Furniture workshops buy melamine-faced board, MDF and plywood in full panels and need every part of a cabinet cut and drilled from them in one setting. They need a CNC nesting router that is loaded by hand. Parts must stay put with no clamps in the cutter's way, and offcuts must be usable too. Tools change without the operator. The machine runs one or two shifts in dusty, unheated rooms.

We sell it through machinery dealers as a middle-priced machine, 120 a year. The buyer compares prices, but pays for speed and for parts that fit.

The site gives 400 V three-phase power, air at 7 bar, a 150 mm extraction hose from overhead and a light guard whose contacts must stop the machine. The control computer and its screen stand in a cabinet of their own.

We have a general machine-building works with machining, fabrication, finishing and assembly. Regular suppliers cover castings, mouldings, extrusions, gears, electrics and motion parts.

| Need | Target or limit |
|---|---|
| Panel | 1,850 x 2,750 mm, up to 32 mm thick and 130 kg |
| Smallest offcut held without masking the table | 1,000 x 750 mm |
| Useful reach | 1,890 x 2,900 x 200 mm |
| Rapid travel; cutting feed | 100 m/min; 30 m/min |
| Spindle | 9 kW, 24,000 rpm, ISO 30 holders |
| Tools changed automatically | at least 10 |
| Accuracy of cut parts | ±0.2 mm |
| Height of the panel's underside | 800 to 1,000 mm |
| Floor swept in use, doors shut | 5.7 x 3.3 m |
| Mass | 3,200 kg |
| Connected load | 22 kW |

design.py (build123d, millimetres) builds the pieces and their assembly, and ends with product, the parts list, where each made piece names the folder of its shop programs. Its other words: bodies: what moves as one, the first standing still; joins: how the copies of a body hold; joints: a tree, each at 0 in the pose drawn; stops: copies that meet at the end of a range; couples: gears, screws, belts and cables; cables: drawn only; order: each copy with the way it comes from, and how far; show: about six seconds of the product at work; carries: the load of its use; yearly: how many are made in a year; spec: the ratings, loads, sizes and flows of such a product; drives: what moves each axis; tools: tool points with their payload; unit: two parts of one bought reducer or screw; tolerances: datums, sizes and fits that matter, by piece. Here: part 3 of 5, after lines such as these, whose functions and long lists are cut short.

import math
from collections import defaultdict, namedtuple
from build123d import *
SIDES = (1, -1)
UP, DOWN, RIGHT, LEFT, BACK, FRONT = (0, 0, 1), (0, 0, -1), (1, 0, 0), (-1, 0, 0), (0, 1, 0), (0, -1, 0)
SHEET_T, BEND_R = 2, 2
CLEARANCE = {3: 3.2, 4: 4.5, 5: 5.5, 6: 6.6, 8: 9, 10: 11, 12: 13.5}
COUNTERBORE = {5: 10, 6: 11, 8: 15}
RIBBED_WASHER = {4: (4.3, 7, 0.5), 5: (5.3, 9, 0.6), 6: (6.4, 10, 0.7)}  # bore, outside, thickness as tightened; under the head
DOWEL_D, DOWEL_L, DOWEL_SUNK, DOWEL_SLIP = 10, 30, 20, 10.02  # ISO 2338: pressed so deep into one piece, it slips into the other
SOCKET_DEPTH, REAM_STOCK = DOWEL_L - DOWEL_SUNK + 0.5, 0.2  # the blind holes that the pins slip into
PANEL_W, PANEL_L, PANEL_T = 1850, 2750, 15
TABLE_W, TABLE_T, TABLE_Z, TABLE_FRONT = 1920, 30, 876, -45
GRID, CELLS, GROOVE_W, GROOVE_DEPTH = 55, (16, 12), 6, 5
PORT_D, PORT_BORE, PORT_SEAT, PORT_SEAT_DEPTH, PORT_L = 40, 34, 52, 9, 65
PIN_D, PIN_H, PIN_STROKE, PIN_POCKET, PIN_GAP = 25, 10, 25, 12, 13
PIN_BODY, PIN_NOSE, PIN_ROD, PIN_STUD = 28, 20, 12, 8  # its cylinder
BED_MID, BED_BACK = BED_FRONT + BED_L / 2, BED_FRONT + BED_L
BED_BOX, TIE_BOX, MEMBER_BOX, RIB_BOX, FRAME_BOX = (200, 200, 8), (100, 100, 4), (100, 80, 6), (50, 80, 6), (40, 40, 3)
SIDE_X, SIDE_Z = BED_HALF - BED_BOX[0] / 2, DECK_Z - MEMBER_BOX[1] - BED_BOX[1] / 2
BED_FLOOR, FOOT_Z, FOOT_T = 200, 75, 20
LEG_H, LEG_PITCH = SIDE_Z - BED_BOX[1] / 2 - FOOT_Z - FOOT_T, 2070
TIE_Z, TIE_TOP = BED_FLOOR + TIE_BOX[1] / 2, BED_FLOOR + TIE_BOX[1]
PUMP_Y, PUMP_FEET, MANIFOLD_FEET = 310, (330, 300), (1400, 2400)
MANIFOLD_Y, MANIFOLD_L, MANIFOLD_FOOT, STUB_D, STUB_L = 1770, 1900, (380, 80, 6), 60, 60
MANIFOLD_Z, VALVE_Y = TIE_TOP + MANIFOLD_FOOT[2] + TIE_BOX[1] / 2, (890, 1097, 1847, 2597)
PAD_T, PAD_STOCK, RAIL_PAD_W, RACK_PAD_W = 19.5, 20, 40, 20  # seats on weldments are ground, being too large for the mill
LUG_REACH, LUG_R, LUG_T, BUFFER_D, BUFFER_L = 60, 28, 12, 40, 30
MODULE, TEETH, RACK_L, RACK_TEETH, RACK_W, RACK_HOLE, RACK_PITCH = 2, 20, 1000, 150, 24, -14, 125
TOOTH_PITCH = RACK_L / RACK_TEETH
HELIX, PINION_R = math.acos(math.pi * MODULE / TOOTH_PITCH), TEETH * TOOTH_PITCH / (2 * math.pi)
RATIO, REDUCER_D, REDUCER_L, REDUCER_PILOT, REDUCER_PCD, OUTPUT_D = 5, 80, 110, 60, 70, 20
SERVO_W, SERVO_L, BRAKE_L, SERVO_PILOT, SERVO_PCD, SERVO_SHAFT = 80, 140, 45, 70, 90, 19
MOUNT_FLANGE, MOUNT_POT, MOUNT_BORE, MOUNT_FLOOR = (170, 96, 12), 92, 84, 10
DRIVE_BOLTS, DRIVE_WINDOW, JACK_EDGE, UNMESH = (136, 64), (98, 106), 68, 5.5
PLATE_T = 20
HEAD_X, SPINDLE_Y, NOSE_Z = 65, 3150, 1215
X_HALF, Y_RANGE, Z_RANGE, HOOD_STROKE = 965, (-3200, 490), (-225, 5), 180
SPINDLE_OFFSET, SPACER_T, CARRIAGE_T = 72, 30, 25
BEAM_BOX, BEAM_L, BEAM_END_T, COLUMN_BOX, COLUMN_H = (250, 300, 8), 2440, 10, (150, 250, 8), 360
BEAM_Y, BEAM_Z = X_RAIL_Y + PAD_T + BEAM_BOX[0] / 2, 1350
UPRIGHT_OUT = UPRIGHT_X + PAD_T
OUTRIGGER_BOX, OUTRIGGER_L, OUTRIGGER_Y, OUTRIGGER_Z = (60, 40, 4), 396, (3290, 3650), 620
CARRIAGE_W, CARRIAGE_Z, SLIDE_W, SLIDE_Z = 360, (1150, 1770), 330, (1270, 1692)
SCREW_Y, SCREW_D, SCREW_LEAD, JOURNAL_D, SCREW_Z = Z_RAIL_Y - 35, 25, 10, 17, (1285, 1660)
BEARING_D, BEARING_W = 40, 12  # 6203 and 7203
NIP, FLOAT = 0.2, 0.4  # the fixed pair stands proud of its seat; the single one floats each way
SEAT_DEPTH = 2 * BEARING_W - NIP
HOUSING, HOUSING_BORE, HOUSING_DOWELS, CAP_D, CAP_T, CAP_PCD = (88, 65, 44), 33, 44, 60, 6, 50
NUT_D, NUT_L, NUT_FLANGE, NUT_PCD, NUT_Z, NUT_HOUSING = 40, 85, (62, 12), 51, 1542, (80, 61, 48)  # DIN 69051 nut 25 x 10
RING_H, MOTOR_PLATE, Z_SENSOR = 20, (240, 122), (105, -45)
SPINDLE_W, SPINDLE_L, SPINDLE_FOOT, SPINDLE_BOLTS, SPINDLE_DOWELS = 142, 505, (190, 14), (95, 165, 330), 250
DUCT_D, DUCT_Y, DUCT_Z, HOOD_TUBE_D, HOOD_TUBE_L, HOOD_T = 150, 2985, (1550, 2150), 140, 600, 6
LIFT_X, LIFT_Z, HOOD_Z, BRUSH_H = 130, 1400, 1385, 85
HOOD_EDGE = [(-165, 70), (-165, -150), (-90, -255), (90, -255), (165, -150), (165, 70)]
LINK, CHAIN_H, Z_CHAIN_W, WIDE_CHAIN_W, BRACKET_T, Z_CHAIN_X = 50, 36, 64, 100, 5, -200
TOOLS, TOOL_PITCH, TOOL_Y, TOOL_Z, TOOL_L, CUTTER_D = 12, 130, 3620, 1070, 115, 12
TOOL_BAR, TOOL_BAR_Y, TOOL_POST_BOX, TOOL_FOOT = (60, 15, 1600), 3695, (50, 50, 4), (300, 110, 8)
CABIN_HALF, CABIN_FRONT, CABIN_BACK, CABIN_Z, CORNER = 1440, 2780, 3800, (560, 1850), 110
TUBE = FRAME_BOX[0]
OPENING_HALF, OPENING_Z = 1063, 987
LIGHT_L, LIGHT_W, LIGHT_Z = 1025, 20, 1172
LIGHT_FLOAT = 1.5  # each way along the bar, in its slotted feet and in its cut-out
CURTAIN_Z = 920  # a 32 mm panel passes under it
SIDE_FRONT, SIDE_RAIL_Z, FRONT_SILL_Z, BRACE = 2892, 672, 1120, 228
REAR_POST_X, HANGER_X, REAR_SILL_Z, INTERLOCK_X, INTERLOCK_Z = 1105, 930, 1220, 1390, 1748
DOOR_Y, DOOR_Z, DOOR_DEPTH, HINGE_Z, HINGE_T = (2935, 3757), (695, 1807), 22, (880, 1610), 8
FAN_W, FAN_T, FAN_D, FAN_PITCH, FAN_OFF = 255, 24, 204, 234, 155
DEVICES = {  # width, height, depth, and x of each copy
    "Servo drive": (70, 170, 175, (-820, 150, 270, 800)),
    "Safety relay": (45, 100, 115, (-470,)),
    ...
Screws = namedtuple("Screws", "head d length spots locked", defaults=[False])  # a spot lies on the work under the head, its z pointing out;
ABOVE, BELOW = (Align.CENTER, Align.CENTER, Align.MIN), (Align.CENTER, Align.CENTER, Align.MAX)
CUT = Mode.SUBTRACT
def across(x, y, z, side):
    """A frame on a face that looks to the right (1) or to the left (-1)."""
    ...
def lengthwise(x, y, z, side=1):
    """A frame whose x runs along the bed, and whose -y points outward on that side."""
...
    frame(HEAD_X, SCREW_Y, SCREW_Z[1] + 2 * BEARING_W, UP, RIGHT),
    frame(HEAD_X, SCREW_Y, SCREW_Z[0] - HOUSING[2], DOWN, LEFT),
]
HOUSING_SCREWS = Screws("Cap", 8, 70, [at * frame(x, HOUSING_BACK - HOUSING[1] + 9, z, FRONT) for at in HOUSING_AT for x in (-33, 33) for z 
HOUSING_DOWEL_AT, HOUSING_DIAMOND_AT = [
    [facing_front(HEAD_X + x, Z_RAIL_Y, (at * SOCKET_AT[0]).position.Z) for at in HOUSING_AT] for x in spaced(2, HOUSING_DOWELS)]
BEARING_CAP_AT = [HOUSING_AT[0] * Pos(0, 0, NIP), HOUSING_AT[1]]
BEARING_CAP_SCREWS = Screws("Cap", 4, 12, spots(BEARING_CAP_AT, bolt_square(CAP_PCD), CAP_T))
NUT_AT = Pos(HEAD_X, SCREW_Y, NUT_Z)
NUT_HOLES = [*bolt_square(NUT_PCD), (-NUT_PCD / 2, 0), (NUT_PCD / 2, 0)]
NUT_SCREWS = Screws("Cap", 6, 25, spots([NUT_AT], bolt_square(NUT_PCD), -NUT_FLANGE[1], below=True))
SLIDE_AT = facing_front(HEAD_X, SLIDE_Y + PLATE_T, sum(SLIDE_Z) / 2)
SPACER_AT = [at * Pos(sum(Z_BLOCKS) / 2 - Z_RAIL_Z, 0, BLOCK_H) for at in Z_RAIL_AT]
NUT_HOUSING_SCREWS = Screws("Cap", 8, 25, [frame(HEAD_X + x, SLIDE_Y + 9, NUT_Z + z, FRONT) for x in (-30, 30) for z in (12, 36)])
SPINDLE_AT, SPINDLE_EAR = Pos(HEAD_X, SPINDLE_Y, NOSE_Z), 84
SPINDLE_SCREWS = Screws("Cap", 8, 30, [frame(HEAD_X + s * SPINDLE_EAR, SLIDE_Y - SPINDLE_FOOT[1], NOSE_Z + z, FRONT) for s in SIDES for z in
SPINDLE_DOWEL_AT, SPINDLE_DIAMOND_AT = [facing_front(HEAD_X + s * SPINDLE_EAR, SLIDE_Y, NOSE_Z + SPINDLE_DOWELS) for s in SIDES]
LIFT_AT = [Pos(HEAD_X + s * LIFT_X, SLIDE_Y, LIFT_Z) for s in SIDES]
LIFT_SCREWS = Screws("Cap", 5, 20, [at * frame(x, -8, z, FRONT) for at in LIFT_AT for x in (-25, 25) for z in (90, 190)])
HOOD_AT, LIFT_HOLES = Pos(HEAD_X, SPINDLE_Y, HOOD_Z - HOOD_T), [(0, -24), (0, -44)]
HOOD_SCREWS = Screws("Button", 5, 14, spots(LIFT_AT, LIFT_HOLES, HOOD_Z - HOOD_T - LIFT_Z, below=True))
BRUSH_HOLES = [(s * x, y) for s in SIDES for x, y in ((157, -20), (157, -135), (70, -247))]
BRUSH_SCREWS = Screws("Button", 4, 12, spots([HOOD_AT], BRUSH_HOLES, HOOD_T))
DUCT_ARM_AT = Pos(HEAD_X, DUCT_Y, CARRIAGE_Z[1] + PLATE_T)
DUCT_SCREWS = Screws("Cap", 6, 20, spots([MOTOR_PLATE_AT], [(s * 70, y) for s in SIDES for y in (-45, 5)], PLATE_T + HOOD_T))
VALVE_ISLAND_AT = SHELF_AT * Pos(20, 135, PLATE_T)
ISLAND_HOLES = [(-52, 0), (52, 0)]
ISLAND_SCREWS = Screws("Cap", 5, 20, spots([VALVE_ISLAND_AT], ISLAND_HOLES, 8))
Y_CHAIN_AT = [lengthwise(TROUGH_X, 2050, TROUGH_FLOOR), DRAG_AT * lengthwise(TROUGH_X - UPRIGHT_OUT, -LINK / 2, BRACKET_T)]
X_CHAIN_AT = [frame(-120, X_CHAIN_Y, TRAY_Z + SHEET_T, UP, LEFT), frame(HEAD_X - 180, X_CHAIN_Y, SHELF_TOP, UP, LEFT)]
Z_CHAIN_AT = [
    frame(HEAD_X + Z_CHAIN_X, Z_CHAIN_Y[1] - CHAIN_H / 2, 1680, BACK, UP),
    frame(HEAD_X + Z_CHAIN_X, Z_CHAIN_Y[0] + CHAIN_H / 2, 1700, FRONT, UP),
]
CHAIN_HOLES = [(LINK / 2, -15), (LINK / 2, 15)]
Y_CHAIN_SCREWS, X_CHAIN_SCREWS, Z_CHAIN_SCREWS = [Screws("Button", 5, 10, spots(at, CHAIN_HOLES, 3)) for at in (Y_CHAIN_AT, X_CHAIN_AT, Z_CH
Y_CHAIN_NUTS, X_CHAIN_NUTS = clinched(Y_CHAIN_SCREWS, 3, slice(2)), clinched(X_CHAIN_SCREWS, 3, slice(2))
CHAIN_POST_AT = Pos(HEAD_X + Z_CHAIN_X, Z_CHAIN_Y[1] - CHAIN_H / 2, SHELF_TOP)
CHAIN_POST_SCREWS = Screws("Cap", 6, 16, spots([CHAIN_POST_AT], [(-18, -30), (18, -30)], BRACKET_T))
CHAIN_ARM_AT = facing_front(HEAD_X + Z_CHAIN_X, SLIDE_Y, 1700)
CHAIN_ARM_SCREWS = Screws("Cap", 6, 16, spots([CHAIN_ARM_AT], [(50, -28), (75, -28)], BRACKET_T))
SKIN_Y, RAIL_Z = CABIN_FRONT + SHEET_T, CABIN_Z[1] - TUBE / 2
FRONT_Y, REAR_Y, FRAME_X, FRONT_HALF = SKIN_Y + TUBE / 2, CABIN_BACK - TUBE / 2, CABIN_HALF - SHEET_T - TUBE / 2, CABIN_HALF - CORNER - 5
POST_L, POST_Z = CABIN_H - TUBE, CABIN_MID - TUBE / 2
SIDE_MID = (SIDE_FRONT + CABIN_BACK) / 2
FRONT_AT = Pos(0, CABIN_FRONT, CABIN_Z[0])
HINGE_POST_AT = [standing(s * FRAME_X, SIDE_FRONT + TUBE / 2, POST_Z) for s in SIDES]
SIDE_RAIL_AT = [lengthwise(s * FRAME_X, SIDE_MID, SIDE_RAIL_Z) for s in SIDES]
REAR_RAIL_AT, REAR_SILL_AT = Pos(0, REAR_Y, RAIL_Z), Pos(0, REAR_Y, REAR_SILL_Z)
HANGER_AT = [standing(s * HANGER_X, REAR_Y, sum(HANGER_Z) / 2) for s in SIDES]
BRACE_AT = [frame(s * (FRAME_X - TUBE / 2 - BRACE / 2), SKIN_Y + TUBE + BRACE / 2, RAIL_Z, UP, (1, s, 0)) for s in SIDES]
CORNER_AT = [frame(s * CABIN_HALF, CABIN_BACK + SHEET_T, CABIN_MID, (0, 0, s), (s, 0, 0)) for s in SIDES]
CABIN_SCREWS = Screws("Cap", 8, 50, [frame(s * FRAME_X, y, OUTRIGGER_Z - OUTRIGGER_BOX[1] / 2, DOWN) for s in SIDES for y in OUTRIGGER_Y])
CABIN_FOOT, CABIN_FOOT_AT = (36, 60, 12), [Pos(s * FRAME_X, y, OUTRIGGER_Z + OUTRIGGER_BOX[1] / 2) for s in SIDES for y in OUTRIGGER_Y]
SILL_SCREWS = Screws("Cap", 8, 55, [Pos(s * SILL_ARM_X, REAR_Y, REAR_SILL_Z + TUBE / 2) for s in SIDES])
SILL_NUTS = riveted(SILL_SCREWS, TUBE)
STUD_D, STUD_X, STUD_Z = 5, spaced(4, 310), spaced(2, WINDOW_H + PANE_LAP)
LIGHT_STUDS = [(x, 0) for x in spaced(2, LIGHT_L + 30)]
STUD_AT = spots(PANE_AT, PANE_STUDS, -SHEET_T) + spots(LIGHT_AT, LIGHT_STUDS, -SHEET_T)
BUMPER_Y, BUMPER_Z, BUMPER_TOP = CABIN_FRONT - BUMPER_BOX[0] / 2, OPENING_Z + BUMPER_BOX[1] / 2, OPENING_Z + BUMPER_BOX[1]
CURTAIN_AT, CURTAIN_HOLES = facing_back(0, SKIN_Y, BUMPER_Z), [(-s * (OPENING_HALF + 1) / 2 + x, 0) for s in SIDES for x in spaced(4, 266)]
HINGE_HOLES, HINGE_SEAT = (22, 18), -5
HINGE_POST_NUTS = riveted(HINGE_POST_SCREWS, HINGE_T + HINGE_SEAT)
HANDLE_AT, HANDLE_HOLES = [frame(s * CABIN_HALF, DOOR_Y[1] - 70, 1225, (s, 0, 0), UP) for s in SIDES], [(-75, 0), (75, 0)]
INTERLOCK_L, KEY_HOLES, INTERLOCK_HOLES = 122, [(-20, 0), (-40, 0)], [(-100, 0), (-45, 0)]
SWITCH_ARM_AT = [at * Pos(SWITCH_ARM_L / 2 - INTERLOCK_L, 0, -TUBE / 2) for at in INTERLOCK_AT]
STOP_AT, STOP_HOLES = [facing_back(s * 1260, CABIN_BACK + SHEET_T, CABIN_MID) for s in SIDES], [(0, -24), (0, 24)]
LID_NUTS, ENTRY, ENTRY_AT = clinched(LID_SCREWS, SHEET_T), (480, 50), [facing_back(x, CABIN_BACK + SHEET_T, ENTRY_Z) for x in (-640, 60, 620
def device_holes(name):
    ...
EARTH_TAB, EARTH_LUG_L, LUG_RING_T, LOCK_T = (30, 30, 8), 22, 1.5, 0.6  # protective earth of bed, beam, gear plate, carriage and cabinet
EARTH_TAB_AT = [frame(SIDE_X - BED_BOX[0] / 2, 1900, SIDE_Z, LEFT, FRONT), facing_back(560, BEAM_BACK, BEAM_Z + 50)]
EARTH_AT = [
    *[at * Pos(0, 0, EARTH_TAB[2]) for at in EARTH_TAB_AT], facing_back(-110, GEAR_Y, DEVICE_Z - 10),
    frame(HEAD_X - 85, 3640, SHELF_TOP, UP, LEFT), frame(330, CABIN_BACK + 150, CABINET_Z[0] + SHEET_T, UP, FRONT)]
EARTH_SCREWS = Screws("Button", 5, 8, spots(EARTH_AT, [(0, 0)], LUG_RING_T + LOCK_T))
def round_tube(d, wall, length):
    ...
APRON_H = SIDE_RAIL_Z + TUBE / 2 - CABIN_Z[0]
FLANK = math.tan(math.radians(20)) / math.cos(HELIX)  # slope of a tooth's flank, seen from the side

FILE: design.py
def make_pinion():
    """In the drive's frame, a tooth toward the rack half way up; keyway to DIN 6885."""
    pressure, backlash = math.atan(FLANK), 0.16
    base, twist = PINION_R * math.cos(pressure), math.degrees(PINION_W * math.tan(HELIX) / PINION_R)

    def flank(tooth, side, r):
        roll = math.acos(min(base / r, 1))
        half = (TOOTH_PITCH / 2 - backlash) / (2 * PINION_R) + math.tan(pressure) - pressure - math.tan(roll) + roll
        angle = 2 * math.pi * tooth / TEETH + side * half + math.radians(twist / 2 - 90)
        return r * math.cos(angle), r * math.sin(angle)

    radii = (PINION_R - 1.25 * MODULE, base, base + 0.5, PINION_R, PINION_R + MODULE / 2, PINION_R + MODULE)
    with BuildSketch(Plane.XY.offset(PINION_Z)) as section:
        Polygon(*[flank(k, side, r) for k in range(TEETH) for side in (-1, 1) for r in radii[::-side]], align=None)
    with BuildPart() as pinion:
        add(Solid.extrude_linear_with_rotation(section.sketch.face(), (0, 0, PINION_Z), (0, 0, PINION_W), -twist))
        rod(34, PINION_Z + PINION_W, -4)
        bore(OUTPUT_D, PINION_Z, 0)
        slab((0, 12.8), (-3, 3), (PINION_Z, 0), CUT)
    return pinion.part


def make_reducer():
    with BuildPart() as case:
        with BuildSketch(Plane.XY.offset(REDUCER_L)):
            RectangleRounded(SERVO_W, SERVO_W, 4)
        extrude(amount=-25)
        rod(REDUCER_D, 0, REDUCER_L - 25)
        rod(REDUCER_PILOT - 0.03, -3, 0)
        turned([(0, -3), (25.1, -3), (25.1, 14), (52.1, 14), (52.1, 41.1), (38.1, 41.1), (38.1, 63.9), (44.1, 63.9), (44.1, 72.1), (38.1, 72.1),
                (38.1, REDUCER_L - 4), (SERVO_PILOT, REDUCER_L - 4), (SERVO_PILOT, REDUCER_L), (0, REDUCER_L)], CUT)
        bore(6, 0, 12, bolt_square(REDUCER_PCD))
        bore(6, REDUCER_L - 14, REDUCER_L, bolt_square(SERVO_PCD))
    return case.part


def make_reducer_output():
    with BuildPart() as shaft:
        turned([(0, -40), (OUTPUT_D - 1, -40), (OUTPUT_D, -39.5), (OUTPUT_D, -4), (25, -4), (25, 14.1), (52, 14.1), (52, 41), (14.1, 41), (14.1, 19.9), (0, 19.9)])
        slab((0, 12.5), (-3, 3), (-36, -11))
        bore(6, -40, -24)
    return shaft.part

def make_reducer_input():
    """The sun gear's shaft, with the clamp hub for the servo."""
    with BuildPart() as hub:
        turned([(0, 20), (14, 20), (14, 58), (38, 58), (38, 64), (44, 64), (44, 72), (38, 72), (38, 104), (SERVO_SHAFT, 104), (SERVO_SHAFT, 73), (0, 73)])
        slab((0, 20), (-0.75, 0.75), (80, 104), CUT)
        rod(5, -5, 5, [(14, 94)], on=Plane.XZ)  # the clamp screw, across the slit
    return hub.part


PLUG = 22


def servo_plugs(length):
    """Middles of the power and the encoder plug, on the servo's -y side."""
    return [(0, -SERVO_W / 2 - PLUG / 2, length - back) for back in (55, 18)]


def servo(length):
    """Flange on z = 0, shaft toward -z."""
    with BuildPart() as case:
        flat(SERVO_W, SERVO_W, length - 35, 4)
        with BuildSketch(Plane.XY.offset(10)):
            with Locations(*corners(SERVO_W, SERVO_W)):
                RectangleRounded(30, 30, 6)
        extrude(amount=length, mode=CUT)
        rod(SERVO_W - 8, length - 35, length)  # encoder cover
        fillet(case.edges().group_by(Axis.Z)[-1], 4)
        rod(SERVO_PILOT - 0.03, -3, 0)
        for x, y, z in servo_plugs(length):
            slab((-PLUG / 2, PLUG / 2), (y - PLUG / 2, -30), (z - PLUG / 2, z + PLUG / 2))
        bore(CLEARANCE[6], 0, 10, bolt_square(SERVO_PCD))
        turned([(0, -3), (20.1, -3), (20.1, 19.9), (40.1, 19.9), (40.1, 80.1), (0, 80.1)], CUT)
    return case.part


def make_servo():
    return servo(SERVO_L)


def make_brake_servo():
    return servo(SERVO_L + BRAKE_L)


def make_servo_rotor():
    with BuildPart() as rotor:
        turned([(0, -35), (SERVO_SHAFT - 1, -35), (SERVO_SHAFT, -34.5), (SERVO_SHAFT, -3), (20, -3), (20, 20), (40, 20), (40, 80), (0, 80)])
    return rotor.part


SCREW_L, SCREW_TAIL, SCREW_TOP, COUPLING_Z = SCREW_Z[1] - SCREW_Z[0], (HOUSING[2] - BEARING_W - FLOAT + NIP, HOUSING[2] + 2), 78, 52


def make_ball_screw():
    """Upper shoulder on z = 0; journals 17, lock-nut thread M17 x 1, coupling seat 15."""
    neck, tail = -SCREW_L - SCREW_TAIL[0], -SCREW_L - SCREW_TAIL[1]
    with BuildPart() as screw:
        turned([(0, tail), (JOURNAL_D - 1, tail), (JOURNAL_D, tail + 0.5), (JOURNAL_D, neck), (22, neck), (22, -SCREW_L), (SCREW_D, -SCREW_L),
                (SCREW_D, -6), (22, -6), (22, 0), (JOURNAL_D, 0), (JOURNAL_D, 42), (15, 42), (15, SCREW_TOP - 0.5), (14, SCREW_TOP), (0, SCREW_TOP)])
    return screw.part


def make_ball_nut():
    flange_d, flange_t = NUT_FLANGE
    with BuildPart() as body:
        with BuildSketch():
            Circle(flange_d / 2)
            Rectangle(flange_d, 48, mode=Mode.INTERSECT)
        extrude(amount=-flange_t)
        rod(NUT_D - 0.03, 0, NUT_L - flange_t)
        bore(SCREW_D + 0.1, -flange_t, NUT_L)
        bore(CLEARANCE[6], -flange_t, 0, NUT_HOLES)
    return body.part


def make_outer_ring():
    return round_tube(BEARING_D, (BEARING_D - 24.5) / 2, BEARING_W)


def make_inner_ring():
    return round_tube(24.4, (24.4 - JOURNAL_D) / 2, BEARING_W)


def make_lock_nut():
    with BuildPart() as body:
        rod(24, 0, 1)  # bears on the inner ring only
        rod(28, 1, 13)
        bore(JOURNAL_D, 0, 13)
        with PolarLocations(14, 4):
            with Locations((0, 0, 7)):
                Box(4, 4, 6, align=ABOVE, mode=CUT)
    return body.part


def make_coupling():
    with BuildPart() as body:
        turned([(15, 0), (40, 0), (40, 25), (37, 25), (37, 41), (40, 41), (40, 66), (SERVO_SHAFT, 66), (SERVO_SHAFT, 33), (15, 33)])
    return body.part


def make_buffer_ring():
    return round_tube(NUT_D, 7, RING_H)


def make_home_switch():
    """M12 x 1 barrel; it senses on z = 0."""
    with BuildPart() as switch:
        turned([(0, 0), (SENSOR_D, 0), (SENSOR_D, 100), (8, 100), (8, 110), (0, 110)])
    return switch.part


# ---------------------------------------------------------------- spindle, tools and hood
TAPER = [(31.75, 0), (17.63, 48.4)]  # ISO 30, 7:24
SPINDLE_PLUGS = [(-SPINDLE_W / 2 - 24, -40 + 22 * k, 400 + 25 * k) for k in range(3)]  # power, sensors, air


def make_spindle():
    """Nose on z = 0; its foot lies toward +y."""
    half, (foot_w, foot_t) = SPINDLE_W / 2, SPINDLE_FOOT
    with BuildPart() as body:
        with BuildSketch(Plane.XY.offset(50)) as section:
            Rectangle(SPINDLE_W, SPINDLE_W)
            chamfer(section.vertices().group_by(Axis.Y)[0], 16)
            with Locations((0, -half)):
                with GridLocations(16, 0, 6, 1):
                    Rectangle(6, 8, mode=CUT)  # cooling flutes
        extrude(amount=330)
        with BuildSketch(Plane.XY.offset(380)):
            RectangleRounded(SPINDLE_W - 6, SPINDLE_W - 6, 12)  # fan and release cylinder
        extrude(amount=SPINDLE_L - 380)
        slab((-foot_w / 2, foot_w / 2), (SPINDLE_OFFSET - foot_t, SPINDLE_OFFSET), (70, 360))
        turned([(0, 1), (84, 1), (88, 3), (88, 18), (100, 18), (100, 50), (0, 50)])
        for x, y, z in SPINDLE_PLUGS:
            rod(22, x, 0, [(y, z)], on=Plane.YZ)
        turned([(0, 0), (54.1, 0), (54.1, 89.9), (70.1, 89.9), (70.1, 300.1), (0, 300.1)], CUT)
        clear(SPINDLE_AT, SPINDLE_SCREWS)
        hole(SPINDLE_AT, [spot * Rot(180, 0, 0) for spot in (SPINDLE_DOWEL_AT, SPINDLE_DIAMOND_AT)], DOWEL_SLIP, SOCKET_DEPTH)
    return body.part


def make_spindle_shaft():
    with BuildPart() as shaft:
        turned([(54, 0), (54, 90), (70, 90), (70, 300), (0, 300), (0, 76), (14, 76), (14, 50), (17.63, 50), *TAPER[::-1]])
    return shaft.part


def make_tool_holder():
    """Gauge line on z = 0: pull stud, taper, grooved flange and ER32 nut."""
    with BuildPart() as holder:
        turned([(0, -35), (CUTTER_D, -35), (CUTTER_D, -65), (42, -65), (50, -61), (50, -42), (40, -42), (40, -19), (50, -19), (50, -13.5), (44, -13.5),
                (44, -8.5), (50, -8.5), (50, -3.2), (TAPER[0][0], -3.2), *TAPER, (13, 48.4), (9, 53), (9, 64), (13, 66), (13, 70), (10, 72), (0, 72)])
        with PolarLocations(11, 3):
            with Locations((0, 0, -65)):
                Box(10, 0.8, 20, align=ABOVE, mode=CUT)  # the collet's slits
    return holder.part


def make_cutter():
    """Two straight flutes, each ground to an edge."""
    with BuildPart() as cutter:
        rod(CUTTER_D, -TOOL_L, -35)
        for s in SIDES:
            profile([(s * 1.5, 0), (s * 7, 0), (s * 7, s * 7), (-s * 2, s * 7)], -TOOL_L, 36 - TOOL_L, mode=CUT)
    return cutter.part


def make_tool_fork():
    """Its jaws spring over the groove in the holder's flange."""
    low, top = FORK_Z
    with BuildPart() as fork:
        profile([(-32, -14), (32, -14), (32, 95), (-32, 95)], low, top, 5)
        for z in ((low, -13.4), (-8.6, top)):
            bore(50.4, *z)
            slab((-25.2, 25.2), (-20, 0), z, CUT)
        bore(44, low, top)
        profile([(-21.7, 0), (-21.7, -8), (-24, -15), (24, -15), (21.7, -8), (21.7, 0)], low, top, mode=CUT)
        slab((-2, 2), (0, 55), FORK_Z, CUT)
        bore(CLEARANCE[6], low, top, FORK_HOLES)
    return fork.part


LIFT_GUIDES, LIFT_PISTON, LIFT_L = [(0, -14), (0, -54)], [(0, -34)], 225


def make_hood_cylinder():
    with BuildPart() as body:
        slab((-18, 18), (-68, 0), (0, LIFT_L))
        slab((-32, 32), (-8, 0), (0, LIFT_L))
        bore(10.1, 0, LIFT_L - 10, LIFT_GUIDES)
        bore(8.1, 0, 14, LIFT_PISTON)
        bore(20.1, 14, 26 + HOOD_STROKE, LIFT_PISTON)
        clear(LIFT_AT[0], LIFT_SCREWS)
    return body.part


def make_hood_rods():
    low = HOOD_Z - LIFT_Z
    with BuildPart() as rods:
        slab((-18, 18), (-68, -2), (low, low + 10))
        rod(10, low + 10, LIFT_L - 12, LIFT_GUIDES)
        rod(8, low + 10, 14 + HOOD_STROKE, LIFT_PISTON)
        rod(20, 14 + HOOD_STROKE, 26 + HOOD_STROKE, LIFT_PISTON)
        bore(5, low, low + 10, LIFT_HOLES)
    return rods.part


def make_hood_brush():
    with BuildPart() as brush:
        folded(Plane.XY, HOOD_EDGE, -10, 0, 16, 4)
        folded(Plane.XY, HOOD_EDGE, -BRUSH_H, -10, 6, 14)
        bore(4, -8, 0, BRUSH_HOLES)
    return brush.part


def chain_run(links, width):
    """The links at an energy chain's end, which stay straight. The links between are left off, and its run is drawn as the cables it carries"""
    with BuildPart() as chain:
        slab((0, LINK), (-width / 2, width / 2), (0, 3))
        for k in range(links):
            for s in SIDES:
                with BuildSketch(Plane.XZ.offset(s * (width / 2 - 2 - k % 2))):
                    with Locations((k * LINK + LINK / 2 + 6, CHAIN_H / 2)):
                        RectangleRounded(LINK + 12, CHAIN_H, 12)
                extrude(amount=2, both=True)
            for z in ((0, 3), (CHAIN_H - 3, CHAIN_H)) if k else ():
                slab((k * LINK + 22, k * LINK + 40), (2 - width / 2, width / 2 - 2), z)
        bore(CLEARANCE[5], 0, 3, CHAIN_HOLES)
    return chain.part


def make_chain_end():
    return chain_run(2, WIDE_CHAIN_W)


def make_fixed_z_chain():
    return chain_run(4, Z_CHAIN_W)


def make_moving_z_chain():
    return chain_run(6, Z_CHAIN_W)


# ---------------------------------------------------------------- vacuum, air and oil
PUMP_AXIS, PUMP_PORT, PUMP_BOX = 235, (75, 200, 70), (0, 60, 410)


def make_vacuum_pump():
    """Side-channel blower: the ring housing in front, the motor behind it, two silencers below."""
    along = Plane.XZ.rotated((0, 0, 180))
    with BuildPart() as pump:
        rod(430, -300, -170, [(0, PUMP_AXIS)], on=along)
        fillet(pump.edges().filter_by(GeomType.CIRCLE), 45)
        rod(240, -170, 170, [(0, PUMP_AXIS)], on=along)
        rod(255, 170, 250, [(0, PUMP_AXIS)], on=along)
        rod(130, -200, PUMP_PORT[1] - 30, [(s * PUMP_PORT[0], PUMP_PORT[2]) for s in SIDES], on=along)
        rod(STUB_D, 0, PUMP_PORT[1], [(s * PUMP_PORT[0], PUMP_PORT[2]) for s in SIDES], on=along)
        slab((-60, 60), (PUMP_BOX[1] - 60, PUMP_BOX[1] + 60), (330, PUMP_BOX[2]))
        flat(PUMP_FEET[0] + 30, PUMP_FEET[1] + 30, 6, 6)
        clear(PUMP_AT, PUMP_SCREWS)
    return pump.part


VALVE_L = 120


def make_zone_valve():
    with BuildPart() as valve:
        flat(104, 70, 10, 8)
        slab((-32, 32), (-32, 32), (10, 80))
        rod(PORT_D, 80, VALVE_L)
        rod(36, -52, 52, [(0, 45)], on=Plane.XZ)  # coil and pilot
        bore(32, 0, VALVE_L)
        clear(VALVE_AT[0], VALVE_SCREWS)
    return valve.part


JUNCTION_PORTS, JUNCTION_H = [(x, y) for x in spaced(5, 28) for y in (-15, 15)], 40


def make_junction_box():
    with BuildPart() as box:
        flat(180, 60, 5, 6)
        flat(146, 60, JUNCTION_H - 10, 6)
        rod(12, 0, JUNCTION_H, JUNCTION_PORTS)  # M12 sockets
        bore(CLEARANCE[6], 0, 5, JUNCTION_HOLES)
    return box.part


def make_zone_gasket():
    """Foam cord, 7 high, squeezed to the groove's depth."""
    w, h = CELLS[0] * GRID, CELLS[1] * GRID
    with BuildPart() as gasket:
        with BuildSketch():
            RectangleRounded(w + GROOVE_W, h + GROOVE_W, GROOVE_W / 2)
            Rectangle(w - GROOVE_W, h - GROOVE_W, mode=CUT)
        extrude(amount=7)
    return gasket.part


def make_panel():
    with BuildPart() as panel:
        Box(PANEL_W, PANEL_L, PANEL_T, align=(Align.CENTER, Align.MIN, Align.MIN))
    return panel.part


PIN_NOSE_L, PIN_LOW = TABLE_T - PIN_POCKET, TABLE_T - PIN_H - 1


def make_pin_cylinder():
    """Its shoulder bears under the table on z = 0."""
    gland, chamber = PIN_ROD + 0.1, PIN_STROKE - 50
    with BuildPart() as body:
        turned([(0, -62), (PIN_BODY, -62), (PIN_BODY, 0), (PIN_NOSE, 0), (PIN_NOSE, PIN_NOSE_L), (gland, PIN_NOSE_L), (gland, chamber), (20.1, chamber), (20.1, -56), (0, -56)])
    return body.part


def make_pin_rod():
    with BuildPart() as piston:
        turned([(0, -56), (20, -56), (20, -50), (PIN_ROD, -50), (PIN_ROD, PIN_LOW), (PIN_STUD, PIN_LOW), (PIN_STUD, PIN_LOW + 9), (0, PIN_LOW + 9)])
    return piston.part


def make_valve_island():
    with BuildPart() as island:
        flat(120, 70, 8, 4)
        slab((-42, 42), (-35, 35), (8, 30))
        for x in spaced(4, 20):
            slab((x - 9, x + 9), (-33, 33), (30, 62))
        bore(CLEARANCE[5], 0, 8, ISLAND_HOLES)
    return island.part


def make_oil_pump():
    with BuildPart() as pump:
        flat(140, 30, 4, 4)
        slab((-48, 48), (-60, 15), (0, 100))
        rod(92, 60, 210, [(0, 50)], on=Plane.XZ)
        bore(CLEARANCE[6], 0, 4, OIL_HOLES)
    return pump.part


def make_oil_distributor():
    with BuildPart() as block:
        flat(140, 30, 4, 4)
        slab((-48, 48), (-15, 15), (0, 24))
        rod(11, 15, 35, [(x, 13) for x in spaced(4, 24)], on=Plane.XZ)
        bore(CLEARANCE[6], 0, 4, OIL_HOLES)
    return block.part


def inlet(d, high):
    """A flanged socket: its mouth outside on +z, its terminals behind the bulkhead."""
    with BuildPart() as socket:
        flat(80, 56, 5, 6)
        rod(d, -30, 0)
        rod(d + 8, 5, high)
        bore(d, 15, high)
        slab((-2, 2), (d / 2 - 3, d / 2 + 1), (15, high))  # key
        bore(CLEARANCE[4], 0, 5, [(-34, 0), (34, 0)])
    return socket.part


def make_power_socket():
    return inlet(INLET_D[0], 55)


def make_control_socket():
    return inlet(INLET_D[1], 35)


def make_air_unit():
    """Filter, regulator, pressure switch and the stop pins' valve; R 1/2 inlet."""
    with BuildPart() as unit:
        flat(80, 56, 5, 6)
        rod(INLET_D[2], -30, 0)
        slab((-26, 26), (-26, 26), (5, 110))
        rod(21, 110, 130)
        rod(36, 26, 70, [(0, 80)], on=Plane.XZ)
        bore(CLEARANCE[4], 0, 5, [(-34, 0), (34, 0)])
    return unit.part


# ---------------------------------------------------------------- fittings and switchgear
def make_grommet():
    with BuildPart() as bush:
        turned([(14, -8), (GROMMET_D, -8), (GROMMET_D, 0), (24, 0), (24, 2), (14, 2)])
    return bush.part


def make_cable_entry():
    length, width = ENTRY
    with BuildPart() as bush:
        for grow, height in ((10, 3), (0, -6)):
            with BuildSketch():
                SlotCenterToCenter(length, width + grow)
                SlotCenterToCenter(length, width - 10, mode=CUT)
            extrude(amount=height)
    return bush.part


def make_earth_lug():
    with BuildPart() as lug:
        rod(11, 0, LUG_RING_T)
        slab((-3.5, 3.5), (-10, 0), (0, LUG_RING_T))
        rod(7, 8, EARTH_LUG_L, [(0, 3.6)], on=Plane.XZ)
        bore(CLEARANCE[5], 0, LUG_RING_T)
    return lug.part


def make_tool_setter():
    with BuildPart() as setter:
        flat(76, 44, 6, 6)
        turned([(0, 6), (40, 6), (40, 45), (26, 45), (26, 57), (0, 57)])
        clear(SETTER_AT, SETTER_SCREWS)
    return setter.part


def make_light_strip():
    with BuildPart() as strip:
        flat(LIGHT_L + 50, 30, 3)
        flat(LIGHT_L, 30, 14)
        with BuildSketch():
            SlotOverall(LIGHT_L, LIGHT_W)
        extrude(amount=-6)
        slots([((x - LIGHT_FLOAT, y), (x + LIGHT_FLOAT, y)) for x, y in LIGHT_STUDS], CLEARANCE[STUD_D], 0, 3)
    return strip.part


def make_chip_curtain():
    half = OPENING_HALF - 8
    with BuildPart() as curtain:
        slab((-half, half), (-20, 15), (0, 3))
        slab((-half, half), (CURTAIN_Z - BUMPER_Z, -14), (0, 8))
        bore(CLEARANCE[5], 0, 3, CURTAIN_HOLES)
    return curtain.part


def hinge_leaf(side, knuckles):
    """About the pin on z; it is screwed down on y = -HINGE_T and folds flat on the other leaf."""
    holes = [(side * HINGE_HOLES[0], s * HINGE_HOLES[1]) for s in SIDES]
    with BuildPart() as leaf:
        slab((side * 8, side * 36), (-HINGE_T, 0), (-30, 30))
        for z in knuckles:
            rod(15, *z)
            slab((0, side * 8), (-7.5, 0), z)
        bore(CLEARANCE[5], 0, HINGE_T, holes, Plane.XZ)
        bore(COUNTERBORE[5], 0, -HINGE_SEAT, holes, Plane.XZ)
        if side > 0:
            bore(6.1, -30, 30)
        else:
            rod(6, -30, 30)
    return leaf.part


def make_fixed_leaf():
    return hinge_leaf(-1, [(-30, -12.1), (12.1, 30)])


def make_door_leaf():
    return hinge_leaf(1, [(-12, 12)])


def make_door_handle():
    with BuildPart() as handle:
        with BuildSketch(Plane.XZ):
            RectangleRounded(168, 100, 24)
            RectangleRounded(132, 72, 10, mode=CUT)
        extrude(amount=10, both=True)
        split(bisect_by=Plane.XY)
        bore(6, 0, 14, HANDLE_HOLES)
    return handle.part


def make_door_interlock():
    with BuildPart() as switch:
        slab((-INTERLOCK_L, 0), (-15, 15), (0, 32))
        fillet(switch.edges().filter_by(Axis.X), 3)
        slab((-25, 0), (-9, 9), (13, 21), CUT)
        bore(CLEARANCE[5], 0, 32, INTERLOCK_HOLES)
    return switch.part


def make_door_key():
    with BuildPart() as key:
        slab((-50, 0), (-8, 8), (0, 4))
        slab((-3, 0), (-8, 8), (0, CABIN_HALF - SHEET_T - INTERLOCK_X + 25))
        bore(4, 0, 4, KEY_HOLES)
    return key.part


def make_stop_box():
    with BuildPart() as box:
        flat(68, 68, 50, 6)
        bore(22, 30, 50)
        bore(4, 0, 10, STOP_HOLES)
    return box.part


def make_stop_button():
    with BuildPart() as button:
        turned([(0, 30), (22, 30), (22, 64), (40, 64), (40, 72), (28, 78), (0, 79)])
    return button.part


def make_filter_fan():
    """Louvres over the filter mat; the impeller is behind them."""
    with BuildPart() as fan:
        flat(FAN_W, FAN_W, FAN_T, 8)
        for y in spaced(15, 14):
            slab((-100, 100), (y - 4, y + 4), (2, FAN_T), CUT)
        bore(FAN_D - 4, 0, 12)
        rod(60, 0, 20)
        bore(CLEARANCE[4], 0, FAN_T, corners(FAN_PITCH, FAN_PITCH))
    return fan.part


def make_device(name):
    """Switchgear on a foot with two lugs: a window in front, a row of terminals at each end."""
    w, h, depth, _ = DEVICES[name]
    with BuildPart() as device:
        flat(w, h + 32, 3)
        slab((-w / 2, w / 2), (-h / 2, h / 2), (0, depth))
        slab((-w / 3, w / 3), (0, h / 5), (depth - 2, depth), CUT)
        for s in SIDES:
            slab((-w / 2, w / 2), (s * (h / 2 - 14), s * h / 2), (depth - 12, depth), CUT)
            bore(5, depth - 16, depth, [(x, s * (h / 2 - 7)) for x in spaced(w // 12, 10)])
        bore(CLEARANCE[4], 0, 3, device_holes(name))
    return device.part


# ---------------------------------------------------------------- how it goes together
PLACES, BODIES, JOINS, ORDER = defaultdict(list), defaultdict(list), [], []


def copy_of(body, piece, place):
    PLACES[piece].append(place)
    name = f"{piece}-{len(PLACES[piece])}"
    BODIES[body].append(name)
    return name


def out_of(place, way=UP):
    """A direction of that place's frame, in the machine's."""
    return [round(v, 4) + 0 for v in (place * Pos(way)).position - place.position]


def join(kind, *pairs):
    JOINS.extend([a, b, kind] for a, b in pairs)


class Bench:
    """A run of assembly steps: the main line, or a group that is built aside."""

    def __init__(self, body, name=None):
        self.body, self.name, self.steps = body, name, [] if name else ORDER

    def put(self, piece, places, way=None, travel=100, body=None):
        """Copies, one a step. They come from way (a direction, or one for each), or else along their own z."""
        places = places if isinstance(places, list) else [places]
        ways = way if isinstance(way, list) else [way or out_of(place) for place in places]
        names = [copy_of(body or self.body, piece, place) for place in places]
        self.steps += [{"put": [name], "from": list(w), "travel": travel} for name, w in zip(names, ways)]
        return names

    def weld(self, piece, places, way, onto, travel=100):
        """Like put; onto lists, for each copy, the copy or copies that it is MAG welded to."""
        names = self.put(piece, places, way, travel)
        for name, others in zip(names, onto):
            join("weld", *[(name, other) for other in ([others] if isinstance(others, str) else others)])
        return names

    def small(self, piece, places, travel, way=UP, body=None):
        """Fasteners: all that come from one side go in at one step."""
        names, sides = [copy_of(body or self.body, piece, place) for place in places], defaultdict(list)
        for name, place in zip(names, places):
            sides[tuple(out_of(place, way))].append(name)
        self.steps += [{"put": copies, "from": list(w), "travel": travel} for w, copies in sides.items()]
        return names

    def press(self, piece, places, into, travel=10, way=UP):
        join("press", *[(name, into) for name in self.small(piece, places, travel, way)])

    def clinch(self, nuts, into):
        self.press(f"Clinch nut M{nuts.d}", nuts.spots, into)

    def rivet(self, nuts, *tubes):
        """Each nut goes into the nearest copy of these pieces. It is upset behind the wall by a pulling tool; "crimp" stands for that"""
        near = {f"{tube}-{k + 1}": at.position for tube in tubes for k, at in enumerate(PLACES[tube])}
        for name, spot in zip(self.small(f"{nuts.kind} nut M{nuts.d}", nuts.spots, 30), nuts.spots):
            join("crimp", (name, min(near, key=lambda copy: (near[copy] - spot.position).length)))

    def sheet(self, piece, place, nuts, way=None, travel=100):
        """A sheet that gets its press nuts before it is fitted."""
        bench = Bench(self.body, f"{piece.lower()} {len(PLACES[piece]) + 1}")
        bench.clinch(nuts, bench.put(piece, place)[0])
        self.mount(bench, way or out_of(place), travel)

    def screw(self, screws, part=slice(None), body=None):
        seats = screws.spots[part]
        if screws.locked:
            self.small(f"Ribbed lock washer M{screws.d}", seats, 10, body=body)
            seats = [at * Pos(0, 0, RIBBED_WASHER[screws.d][2]) for at in seats]
        return self.small(f"{screws.head} screw M{screws.d}x{screws.length}", seats, screws.length + 12, body=body)

    def unit(self, parts, way, travel=100):
        """The parts of one bought unit, each (body, piece, place)."""
        names = [copy_of(*part) for part in parts]
        self.steps.append({"put": names, "from": list(way), "travel": travel})
        return names

    def mount(self, group, way=None, travel=100, path=None):
        ORDER.append({"group": group.name, "steps": group.steps})
        self.steps.append({"put": ["@" + group.name], **({"path": path} if path else {"from": list(way), "travel": travel})})


def half(screws, index, parts=2):
    count = len(screws.spots) // parts
    return slice(index * count, (index + 1) * count)


def share(nuts, index):
    return nuts._replace(spots=nuts.spots[half(nuts, index)])


def earth(bench, index, way=None, travel=20):
    bench.put("Earth lug", EARTH_AT[index], way, travel)
    bench.put("Lock washer", EARTH_AT[index] * Pos(0, 0, LUG_RING_T), way, travel)
    bench.screw(EARTH_SCREWS, slice(index, index + 1))


OUTWARD = [RIGHT, LEFT]
line = Bench("bed")

# Every screw and nut is set with medium thread-locker, since the whole machine shakes; screws that clamp only a thin piece also have a lock washer.
# The bed is welded, its pads are ground and tapped, and it is coated.
beams = line.put("Side beam", SIDE_BEAM_AT[0], UP)
members = line.weld("Front member", MEMBER_AT[0], UP, beams) + line.weld("Cross member", MEMBER_AT[1:], UP, beams * 6)
members += line.weld("Table rib", RIB_AT, UP, beams * 8)
beams += line.weld("Side beam", SIDE_BEAM_AT[1], DOWN, [members])
legs = line.weld("Leg", LEG_AT, DOWN, beams * 3)
ties = line.weld("Long tie", [lengthwise(s * SIDE_X, BED_MID + y, TIE_Z) for y in spaced(2, LEG_PITCH) for s in SIDES], DOWN, zip(legs, legs[2:]), 250)
line.weld("Cross tie", [Pos(0, y, TIE_Z) for y in LEG_Y], DOWN, zip(legs[::2], legs[1::2]), 250)
line.weld("Bearer", BEARER_AT, DOWN, [ties[:2]] * 3 + [ties[2:]], 250)
line.weld("Foot plate", FOOT_AT, DOWN, legs)
line.weld("Trough arm", TROUGH_ARM_AT, DOWN, [ties[0], *[ties[2]] * 3])
line.weld("Edge bar", EDGE_BAR_AT, OUTWARD, [members[:7]] * 2)
line.weld("Y rail pad", Y_RAIL_PAD_AT, None, beams)
line.weld("Y rack pad", Y_RACK_PAD_AT, None, beams)
line.weld("Home dog", Y_DOG_AT, None, beams)
line.weld("Stop lug", Y_LUG_AT, [RIGHT, RIGHT, LEFT, LEFT], [beams[0], beams[0], beams[1], beams[1]])
line.weld("Cover ear", EAR_AT, None, line.weld("End plate", END_AT, None, [beams] * 2)[:1] * 2)
line.weld("Earth tab", EARTH_TAB_AT[0], None, beams)
earth(line, 0)
line.rivet(PUMP_NUTS, "Bearer")
line.rivet(MANIFOLD_NUTS, "Bearer")
line.rivet(TROUGH_NUTS, "Trough arm")
line.press("Grommet", GROMMET_AT, members[0])  # its groove snaps over the wall
for k, at in enumerate(FOOT_AT):
    foot = Bench("bed", f"foot {k + 1}")
    foot.put("Levelling foot", at * Pos(0, 0, -FOOT_Z))
    foot.put("Nut M20", at * Pos(0, 0, -18))
    line.mount(foot, DOWN)

# Manifold and pump slide in through the front end plate.
manifold = Bench("bed", "manifold")
tank = manifold.put("Manifold", MANIFOLD_AT)
manifold_ends = [facing_front(0, MANIFOLD_Y - MANIFOLD_L / 2, MANIFOLD_Z), facing_back(0, MANIFOLD_Y + MANIFOLD_L / 2, MANIFOLD_Z)]
manifold.weld("Manifold cap", manifold_ends[1], None, tank)
manifold.weld("Hose stub", manifold_ends[0] * Pos(0, 0, TIE_BOX[2]), None, manifold.weld("Manifold inlet", manifold_ends[0], None, tank))
manifold.weld("Manifold foot", MANIFOLD_FOOT_AT, DOWN, tank * 2)
manifold.rivet(VALVE_NUTS, "Manifold")
manifold.rivet(JUNCTION_NUTS, "Manifold")
manifold.put("Zone valve", VALVE_AT)
manifold.screw(VALVE_SCREWS)
manifold.put("Junction box", JUNCTION_AT)
manifold.screw(JUNCTION_SCREWS)
line.mount(manifold, path=[[0, 0, 20], [0, -3100, 0]])
line.screw(MANIFOLD_SCREWS)
line.put("Vacuum pump", PUMP_AT, FRONT, 900)
line.screw(PUMP_SCREWS)

# Skirts, rails, racks and buffers
line.put("Skirt", SKIRT_AT, [way for way in OUTWARD for _ in range(3)])
line.screw(SKIRT_SCREWS)
line.put("Y rail", Y_RAIL_AT)
line.screw(Y_RAIL_SCREWS)
y_blocks = line.put("Guide block", Y_BLOCK_AT, BACK, 1250, "gantry")
y_racks = line.put("Rack", Y_RACK_AT)
line.screw(Y_RACK_SCREWS)
y_buffers = line.small("Buffer", [at * Pos(LUG_REACH, 0, 0) for at in Y_LUG_AT], 30, DOWN)
line.small("Nut M8", [at * Pos(LUG_REACH, 0, LUG_T) for at in Y_LUG_AT], 20)

# Table plates get their ports and stop pins on the bench.
PIN_PLATE = [0] * 5 + [1, 2, 3]
for k, at in enumerate(TABLE_AT):
    table = Bench("bed", f"table plate {k + 1}")
    plate, = table.put("Table plate" if k else "Front table plate", at)
    join("glue", *[(sleeve, plate) for sleeve in table.put("Port sleeve", [zone * Pos(0, 0, -PORT_SEAT_DEPTH) for zone in ZONE_AT[2 * k:2 * k + 2]])])
    for n, pin in enumerate(PIN_AT):
        if PIN_PLATE[n] == k:
            under = pin * Pos(0, 0, -TABLE_T)
            table.unit([("bed", "Pin cylinder", under), (f"pin {n + 1}", "Pin rod", under)], DOWN)
            table.put("Stop pin", under * Pos(0, 0, PIN_LOW), body=f"pin {n + 1}")
    line.mount(table, UP, 150)
line.screw(TABLE_SCREWS)
line.sheet("Deck", DECK_AT, SETTER_NUTS)
line.screw(DECK_SCREWS)
line.put("Tool setter", SETTER_AT)
line.screw(SETTER_SCREWS)
line.put("Side guard", GUARD_AT, [way for way in OUTWARD for _ in range(3)])
line.screw(GUARD_SCREWS)
line.sheet("Front trough", TROUGH_AT[0], Y_CHAIN_NUTS)
line.put("Rear trough", TROUGH_AT[1])
line.sheet("Bulkhead", BULKHEAD_AT, INLET_NUTS)
line.screw(TROUGH_SCREWS)
for inlet_piece, at in zip(("Power socket", "Control socket", "Air unit"), INLET_AT):
    line.put(inlet_piece, at)
line.screw(INLET_SCREWS)
line.put("Chain end", Y_CHAIN_AT[0])
line.screw(Y_CHAIN_SCREWS, half(Y_CHAIN_SCREWS, 0))

rack_bench = Bench("bed", "tool rack")
tool_bar = rack_bench.put("Tool bar", TOOL_BAR_AT)
tool_posts = rack_bench.weld("Tool post", [standing(s * TOOL_POST_X, TOOL_BAR_Y, sum(TOOL_POST_Z) / 2) for s in SIDES], DOWN, tool_bar * 2)
rack_bench.weld("Tool post foot", TOOL_FOOT_AT, DOWN, tool_posts)
forks = rack_bench.put("Tool fork", TOOL_AT)
rack_bench.screw(FORK_SCREWS)
line.mount(rack_bench, UP)
line.screw(TOOL_FOOT_SCREWS)

def tool(body, at, name):
    """A holder with its cutter clamped in the collet."""
    bench = Bench(body, name)
    holder, = bench.put("Tool holder", at)
    join("clamp", (holder, bench.put("Cutter", at, DOWN)[0]))
    return bench, holder


for k, (at, fork) in enumerate(zip(TOOL_AT, forks)):
    if at.position.X != HEAD_X:  # that place's tool is in the spindle
        spare, holder = tool("bed", at, f"tool {k + 1}")
        line.mount(spare, FRONT)
        join("snap", (holder, fork))

DRIVE_PARTS = {}


def rack_drive(at, axis):
    """The drive goes into its window from outside, clear of the teeth, and the jack screw brings it into mesh."""
    body, pinion_body, rotor_body = line.body, f"{axis} pinion", f"{axis} rotor"
    bench, flange = Bench(body, f"{axis} drive"), at * Pos(0, 0, REDUCER_L)
    bench.put("Drive mount", at)
    case, output, hub = bench.unit([(body, "Reducer", at), (pinion_body, "Reducer output", at), (rotor_body, "Reducer input", at)], out_of(at))
    bench.screw(reducer_screws(at))
    pinion, = bench.put("Pinion", at, tuple(out_of(at, DOWN)), body=pinion_body)
    bench.put("Pinion washer", spots([at], [(0, 0)], PINION_Z, below=True), body=pinion_body)
    bench.screw(Screws("Button", 6, 16, spots([at], [(0, 0)], PINION_Z - END_WASHER_T, below=True), locked=True), body=pinion_body)
    servo_case, rotor = bench.unit([(body, "Servo", flange), (rotor_body, "Servo rotor", flange)], out_of(at))
    bench.screw(servo_screws(flange))
    join("clamp", (rotor, hub))
    line.mount(bench, path=[out_of(at, (0, UNMESH, 0)), out_of(at, (0, 0, 100))])
    line.small("Washer M8", [spot * Pos(0, 0, -1.6) for spot in drive_screws(at).spots], 20)
    line.screw(drive_screws(at))
    line.small("Jack screw", [jack_spot(at, MOUNT_POT / 2 + 40)], 50)
    line.small("Nut M8", [jack_spot(at, JACK_EDGE)], 20)
    DRIVE_PARTS[axis] = dict(at=at, pinion=pinion, output=output, hub=hub, servo=[servo_case, rotor])


def home_switch(at, seat):
    """Screwed in to its gap, and locked by a nut on the face that lies so far from its tip."""
    line.put("Home switch", at, None, 150)
    line.put("Switch nut", at * Pos(0, 0, seat), None, 120)


# Each upright is welded and ground, goes onto its blocks, and gets its drive.
line.body, upright_plates = "gantry", []
for k, side in enumerate(("right", "left")):
    upright = Bench("gantry", f"{side} upright")
    plate = upright.put(f"{side.capitalize()} upright plate", UPRIGHT_AT[k])
    column = upright.weld("Column", COLUMN_AT[k], OUTWARD[k], plate)
    cap = upright.weld("Column cap", CAP_AT[k], UP, [plate + column])
    outriggers = upright.weld("Outrigger", OUTRIGGER_AT[2 * k:2 * k + 2], OUTWARD[k], plate * 2)
    upright.weld("Crush sleeve", [spot * Pos(0, 0, -TUBE) for spot in CABIN_SCREWS.spots[half(CABIN_SCREWS, k)]], UP, outriggers, 50)
    upright.press("Dowel", spots([CAP_AT[k]], CAP_DOWELS, 5), cap[0], 40)
    line.mount(upright, OUTWARD[k], 150)
    line.small("Thick washer", [spot * Pos(0, 0, -THICK_WASHER_T) for spot in Y_BLOCK_SCREWS.spots[half(Y_BLOCK_SCREWS, k)]], 20)
    line.screw(Y_BLOCK_SCREWS, half(Y_BLOCK_SCREWS, k))
    rack_drive(DRIVE_AT[k], f"{side} Y")
    home_switch(Y_SENSOR_AT[k], UPRIGHT_OUT - Y_SENSOR_AT[0].position.X)
    upright_plates += plate

beam = Bench("gantry", "beam")
box = beam.put("Beam", BEAM_AT)
beam.weld("Beam end", [across(s * BEAM_L / 2, BEAM_Y, BEAM_Z, s) for s in SIDES], None, box * 2)
beam.weld("Beam foot", [at * Pos(0, 0, PAD_T) for at in CAP_AT], DOWN, box * 2)
beam.weld("Sill arm", SILL_ARM_AT, DOWN, box * 2)
beam.weld("X rail pad", X_RAIL_AT, None, box * 2)
beam.weld("X rack pad", X_RACK_PAD_AT, None, box)
beam.weld("Home dog", X_DOG_AT, None, box)
beam.weld("Stop lug", X_LUG_AT, FRONT, box * 2)
beam.weld("Earth tab", EARTH_TAB_AT[1], None, box)
beam.rivet(SILL_NUTS, "Sill arm")
earth(beam, 1)
line.mount(beam, UP)
for k in range(2):
    line.screw(BEAM_SCREWS, slice(k, None, 2))
line.put("X rail", X_RAIL_AT)
line.screw(X_RAIL_SCREWS)
line.put("Guide block", X_BLOCK_AT, RIGHT, 1400, "carriage")
x_racks = line.put("Rack", X_RACK_AT)
line.screw(X_RACK_SCREWS)
x_buffers = line.small("Buffer", [at * Pos(LUG_REACH, 0, 0) for at in X_LUG_AT], 30, DOWN)
line.small("Nut M8", [at * Pos(LUG_REACH, 0, LUG_T) for at in X_LUG_AT], 20)
line.put("Oil distributor", OIL_AT[0])
line.put("Oil pump", OIL_AT[1])
line.screw(OIL_SCREWS)
line.put("Cable tray", CABLE_TRAY_AT, BACK, 200)
line.screw(CABLE_TRAY_SCREWS)
line.sheet("Chain tray", TRAY_AT, X_CHAIN_NUTS, BACK, 200)
line.screw(TRAY_SCREWS)
line.put("Chain end", X_CHAIN_AT[0])
line.screw(X_CHAIN_SCREWS, half(X_CHAIN_SCREWS, 0))
drag = Bench("gantry", "chain drag")
drag.put("Chain drag", DRAG_AT)
drag.put("Chain end", Y_CHAIN_AT[1])
drag.screw(Y_CHAIN_SCREWS, half(Y_CHAIN_SCREWS, 1))
line.mount(drag, RIGHT, 200)
line.screw(DRAG_SCREWS)

# The ball screw gets its nut housing, buffer rings and bearings on the bench.
screw_unit, SCREW_AT = Bench("carriage", "ball screw"), Pos(HEAD_X, SCREW_Y, SCREW_Z[1] + NIP)
ball_screw, ball_nut = screw_unit.unit([("Z screw", "Ball screw", SCREW_AT), ("slide", "Ball nut", NUT_AT)], UP)
screw_unit.put("Nut housing", NUT_AT, UP, 250, "slide")
screw_unit.screw(NUT_SCREWS, body="slide")
z_rings = []
for at, cap_at, rings in zip(HOUSING_AT, BEARING_CAP_AT, ((("Angular", -SEAT_DEPTH), ("Angular", BEARING_W - SEAT_DEPTH)), (("Floating", -BEARING_W - FLOAT),))):
    z_rings += screw_unit.put("Buffer ring", at * Pos(0, 0, -HOUSING[2] - RING_H), None, 150)
    housing, = screw_unit.put("Bearing housing", at, None, 150)
    join("glue", (z_rings[-1], housing))
    if len(rings) == 1:
        screw_unit.put("Bearing spacer", at * Pos(0, 0, -SEAT_DEPTH))
    for kind, z in rings:
        outer, inner = screw_unit.unit([("carriage", f"{kind} outer ring", at * Pos(0, 0, z)), ("Z screw", f"{kind} inner ring", at * Pos(0, 0, z))], out_of(at))
        join("press", (inner, ball_screw))
    screw_unit.put("Bearing cap", cap_at)
screw_unit.screw(BEARING_CAP_SCREWS)
screw_unit.put("Lock nut", BEARING_CAP_AT[0], body="Z screw")

carriage = Bench("carriage", "carriage")
carriage_plate, = carriage.put("Carriage plate", CARRIAGE_AT)
carriage.press("Dowel", [at * Pos(0, 0, -DOWEL_SUNK) for at in HOUSING_DOWEL_AT], carriage_plate, 40)
carriage.press("Diamond pin", HOUSING_DIAMOND_AT, carriage_plate, 40)  # their lands look up and down, square to the line to the dowel
carriage.put("Z rail", Z_RAIL_AT)
carriage.screw(Z_RAIL_SCREWS)
carriage.put("Guide block", Z_BLOCK_AT, UP, 400, "slide")
shelf = Bench("carriage", "shelf")
shelf.put("Shelf", SHELF_AT)
shelf.put("Gusset", GUSSET_AT, UP)
shelf.screw(GUSSET_FOOT_SCREWS)
carriage.mount(shelf, BACK)
carriage.screw(SHELF_SCREWS)
carriage.screw(GUSSET_SCREWS)
carriage.mount(screw_unit, FRONT)
carriage.screw(HOUSING_SCREWS)
coupling, = carriage.put("Coupling", SCREW_AT * Pos(0, 0, COUPLING_Z), body="Z screw")
carriage.put("Motor plate", MOTOR_PLATE_AT)
carriage.screw(MOTOR_PLATE_SCREWS)
z_servo = carriage.unit([("carriage", "Brake servo", Z_SERVO_AT), ("Z screw", "Brake servo rotor", Z_SERVO_AT)], UP)
carriage.screw(servo_screws(Z_SERVO_AT))
join("clamp", (coupling, ball_screw), (coupling, z_servo[1]))
line.mount(carriage, FRONT, 500)
line.body = "carriage"
line.screw(X_BLOCK_SCREWS)
rack_drive(DRIVE_AT[2], "X")
home_switch(X_SENSOR_AT, SHELF_TOP - X_SENSOR_AT.position.Z)
home_switch(Z_SENSOR_AT, CARRIAGE_Z[1] + PLATE_T - Z_SENSOR_AT.position.Z)
line.put("Valve island", VALVE_ISLAND_AT)
line.screw(ISLAND_SCREWS)
earth(line, 3)
line.put("Chain end", X_CHAIN_AT[1])
line.screw(X_CHAIN_SCREWS, half(X_CHAIN_SCREWS, 1))
line.put("Chain post", CHAIN_POST_AT)
line.screw(CHAIN_POST_SCREWS)
line.put("Fixed Z chain", Z_CHAIN_AT[0])
line.screw(Z_CHAIN_SCREWS, half(Z_CHAIN_SCREWS, 0))

# Slide, spindle, hood and duct
line.body = "slide"
line.put("Slide spacer", SPACER_AT)
slide_plate, = line.put("Slide plate", SLIDE_AT)
line.screw(Z_BLOCK_SCREWS)
line.screw(NUT_HOUSING_SCREWS)
line.press("Dowel", [SPINDLE_DOWEL_AT * Pos(0, 0, -DOWEL_SUNK)], slide_plate, 40)
line.press("Diamond pin", [SPINDLE_DIAMOND_AT], slide_plate, 40)  # its lands look up and down, square to the line to the dowel
spindle = line.unit([("slide", "Spindle", SPINDLE_AT), ("spindle", "Spindle shaft", SPINDLE_AT)], FRONT, 200)
line.screw(SPINDLE_SCREWS)
lifts = [line.unit([("slide", "Hood cylinder", at), ("hood", "Hood rods", at)], FRONT, 200) for at in LIFT_AT]
line.screw(LIFT_SCREWS)
line.put("Chain arm", CHAIN_ARM_AT)
line.screw(CHAIN_ARM_SCREWS)
line.put("Moving Z chain", Z_CHAIN_AT[1])
line.screw(Z_CHAIN_SCREWS, half(Z_CHAIN_SCREWS, 1))
hood = Bench("hood", "hood")
hood.weld("Hood tube", Pos(HEAD_X, DUCT_Y, HOOD_Z), UP, hood.put("Hood plate", HOOD_AT))  # TIG
hood.put("Hood brush", HOOD_AT, DOWN)
hood.screw(BRUSH_SCREWS)
line.mount(hood, FRONT, 350)
line.screw(HOOD_SCREWS, body="hood")
duct = Bench("carriage", "duct")
duct.weld("Duct arm", DUCT_ARM_AT, UP, duct.put("Duct", Pos(HEAD_X, DUCT_Y, DUCT_Z[0])), 400)  # TIG
line.mount(duct, UP, 500)
line.screw(DUCT_SCREWS, body="carriage")
working_tool, working_holder = tool("spindle", SPINDLE_AT, "working tool")
line.mount(working_tool, DOWN)
join("clamp", (working_holder, spindle[1]))  # the drawbar's gripper pulls it into the taper

# The cabin is welded and coated, fitted out, and lowered over the gantry.
cabin = Bench("gantry", "cabin")
front_rail = cabin.put("Front rail", Pos(0, FRONT_Y, RAIL_Z))
front_posts = cabin.weld("Cabin post", [standing(s * (FRONT_HALF - TUBE / 2), FRONT_Y, POST_Z) for s in SIDES], DOWN, front_rail * 2)
front_sill = cabin.weld("Front sill", Pos(0, FRONT_Y, FRONT_SILL_Z), BACK, [front_posts])
braces = cabin.weld("Corner brace", BRACE_AT, UP, front_rail * 2)
top_rails = cabin.weld("Top side rail", [lengthwise(s * FRAME_X, SIDE_MID, RAIL_Z) for s in SIDES], OUTWARD, braces)
hinge_posts = cabin.weld("Hinge post", HINGE_POST_AT, DOWN, top_rails)
rear_posts = cabin.weld("Cabin post", [standing(s * FRAME_X, REAR_Y, POST_Z) for s in SIDES], DOWN, top_rails)
low_rails = cabin.weld("Low side rail", SIDE_RAIL_AT, OUTWARD, zip(hinge_posts, rear_posts))
cabin.weld("Cabin foot", CABIN_FOOT_AT, DOWN, [rail for rail in low_rails for _ in OUTRIGGER_Y])
rear_rail = cabin.weld("Rear rail", REAR_RAIL_AT, BACK, [top_rails])
inner_posts = cabin.weld("Cabin post", [standing(s * REAR_POST_X, REAR_Y, POST_Z) for s in SIDES], DOWN, rear_rail * 2)
rear_sill = cabin.weld("Rear sill", REAR_SILL_AT, BACK, [inner_posts])
cabin.weld("Crush sleeve", [spot * Pos(0, 0, -TUBE) for spot in SILL_SCREWS.spots], UP, rear_sill * 2, 50)
cabin.weld("Cabinet hanger", HANGER_AT, BACK, [rear_rail + rear_sill] * 2)
cabin.weld("Switch arm", SWITCH_ARM_AT, BACK, rear_posts)
front, = cabin.weld("Cabin front", FRONT_AT, FRONT, [front_rail + front_sill + front_posts + hinge_posts], 250)  # stitched from inside
cabin.weld("Rear corner", CORNER_AT, BACK, zip(rear_posts, inner_posts))
cabin.weld("Apron", [across(s * (CABIN_HALF - SHEET_T), SIDE_MID, CABIN_Z[0] + APRON_H / 2, s) for s in SIDES], None, low_rails)
cabin.press("Stud", STUD_AT, front, 30, DOWN)
cabin.rivet(HINGE_POST_NUTS, "Hinge post")
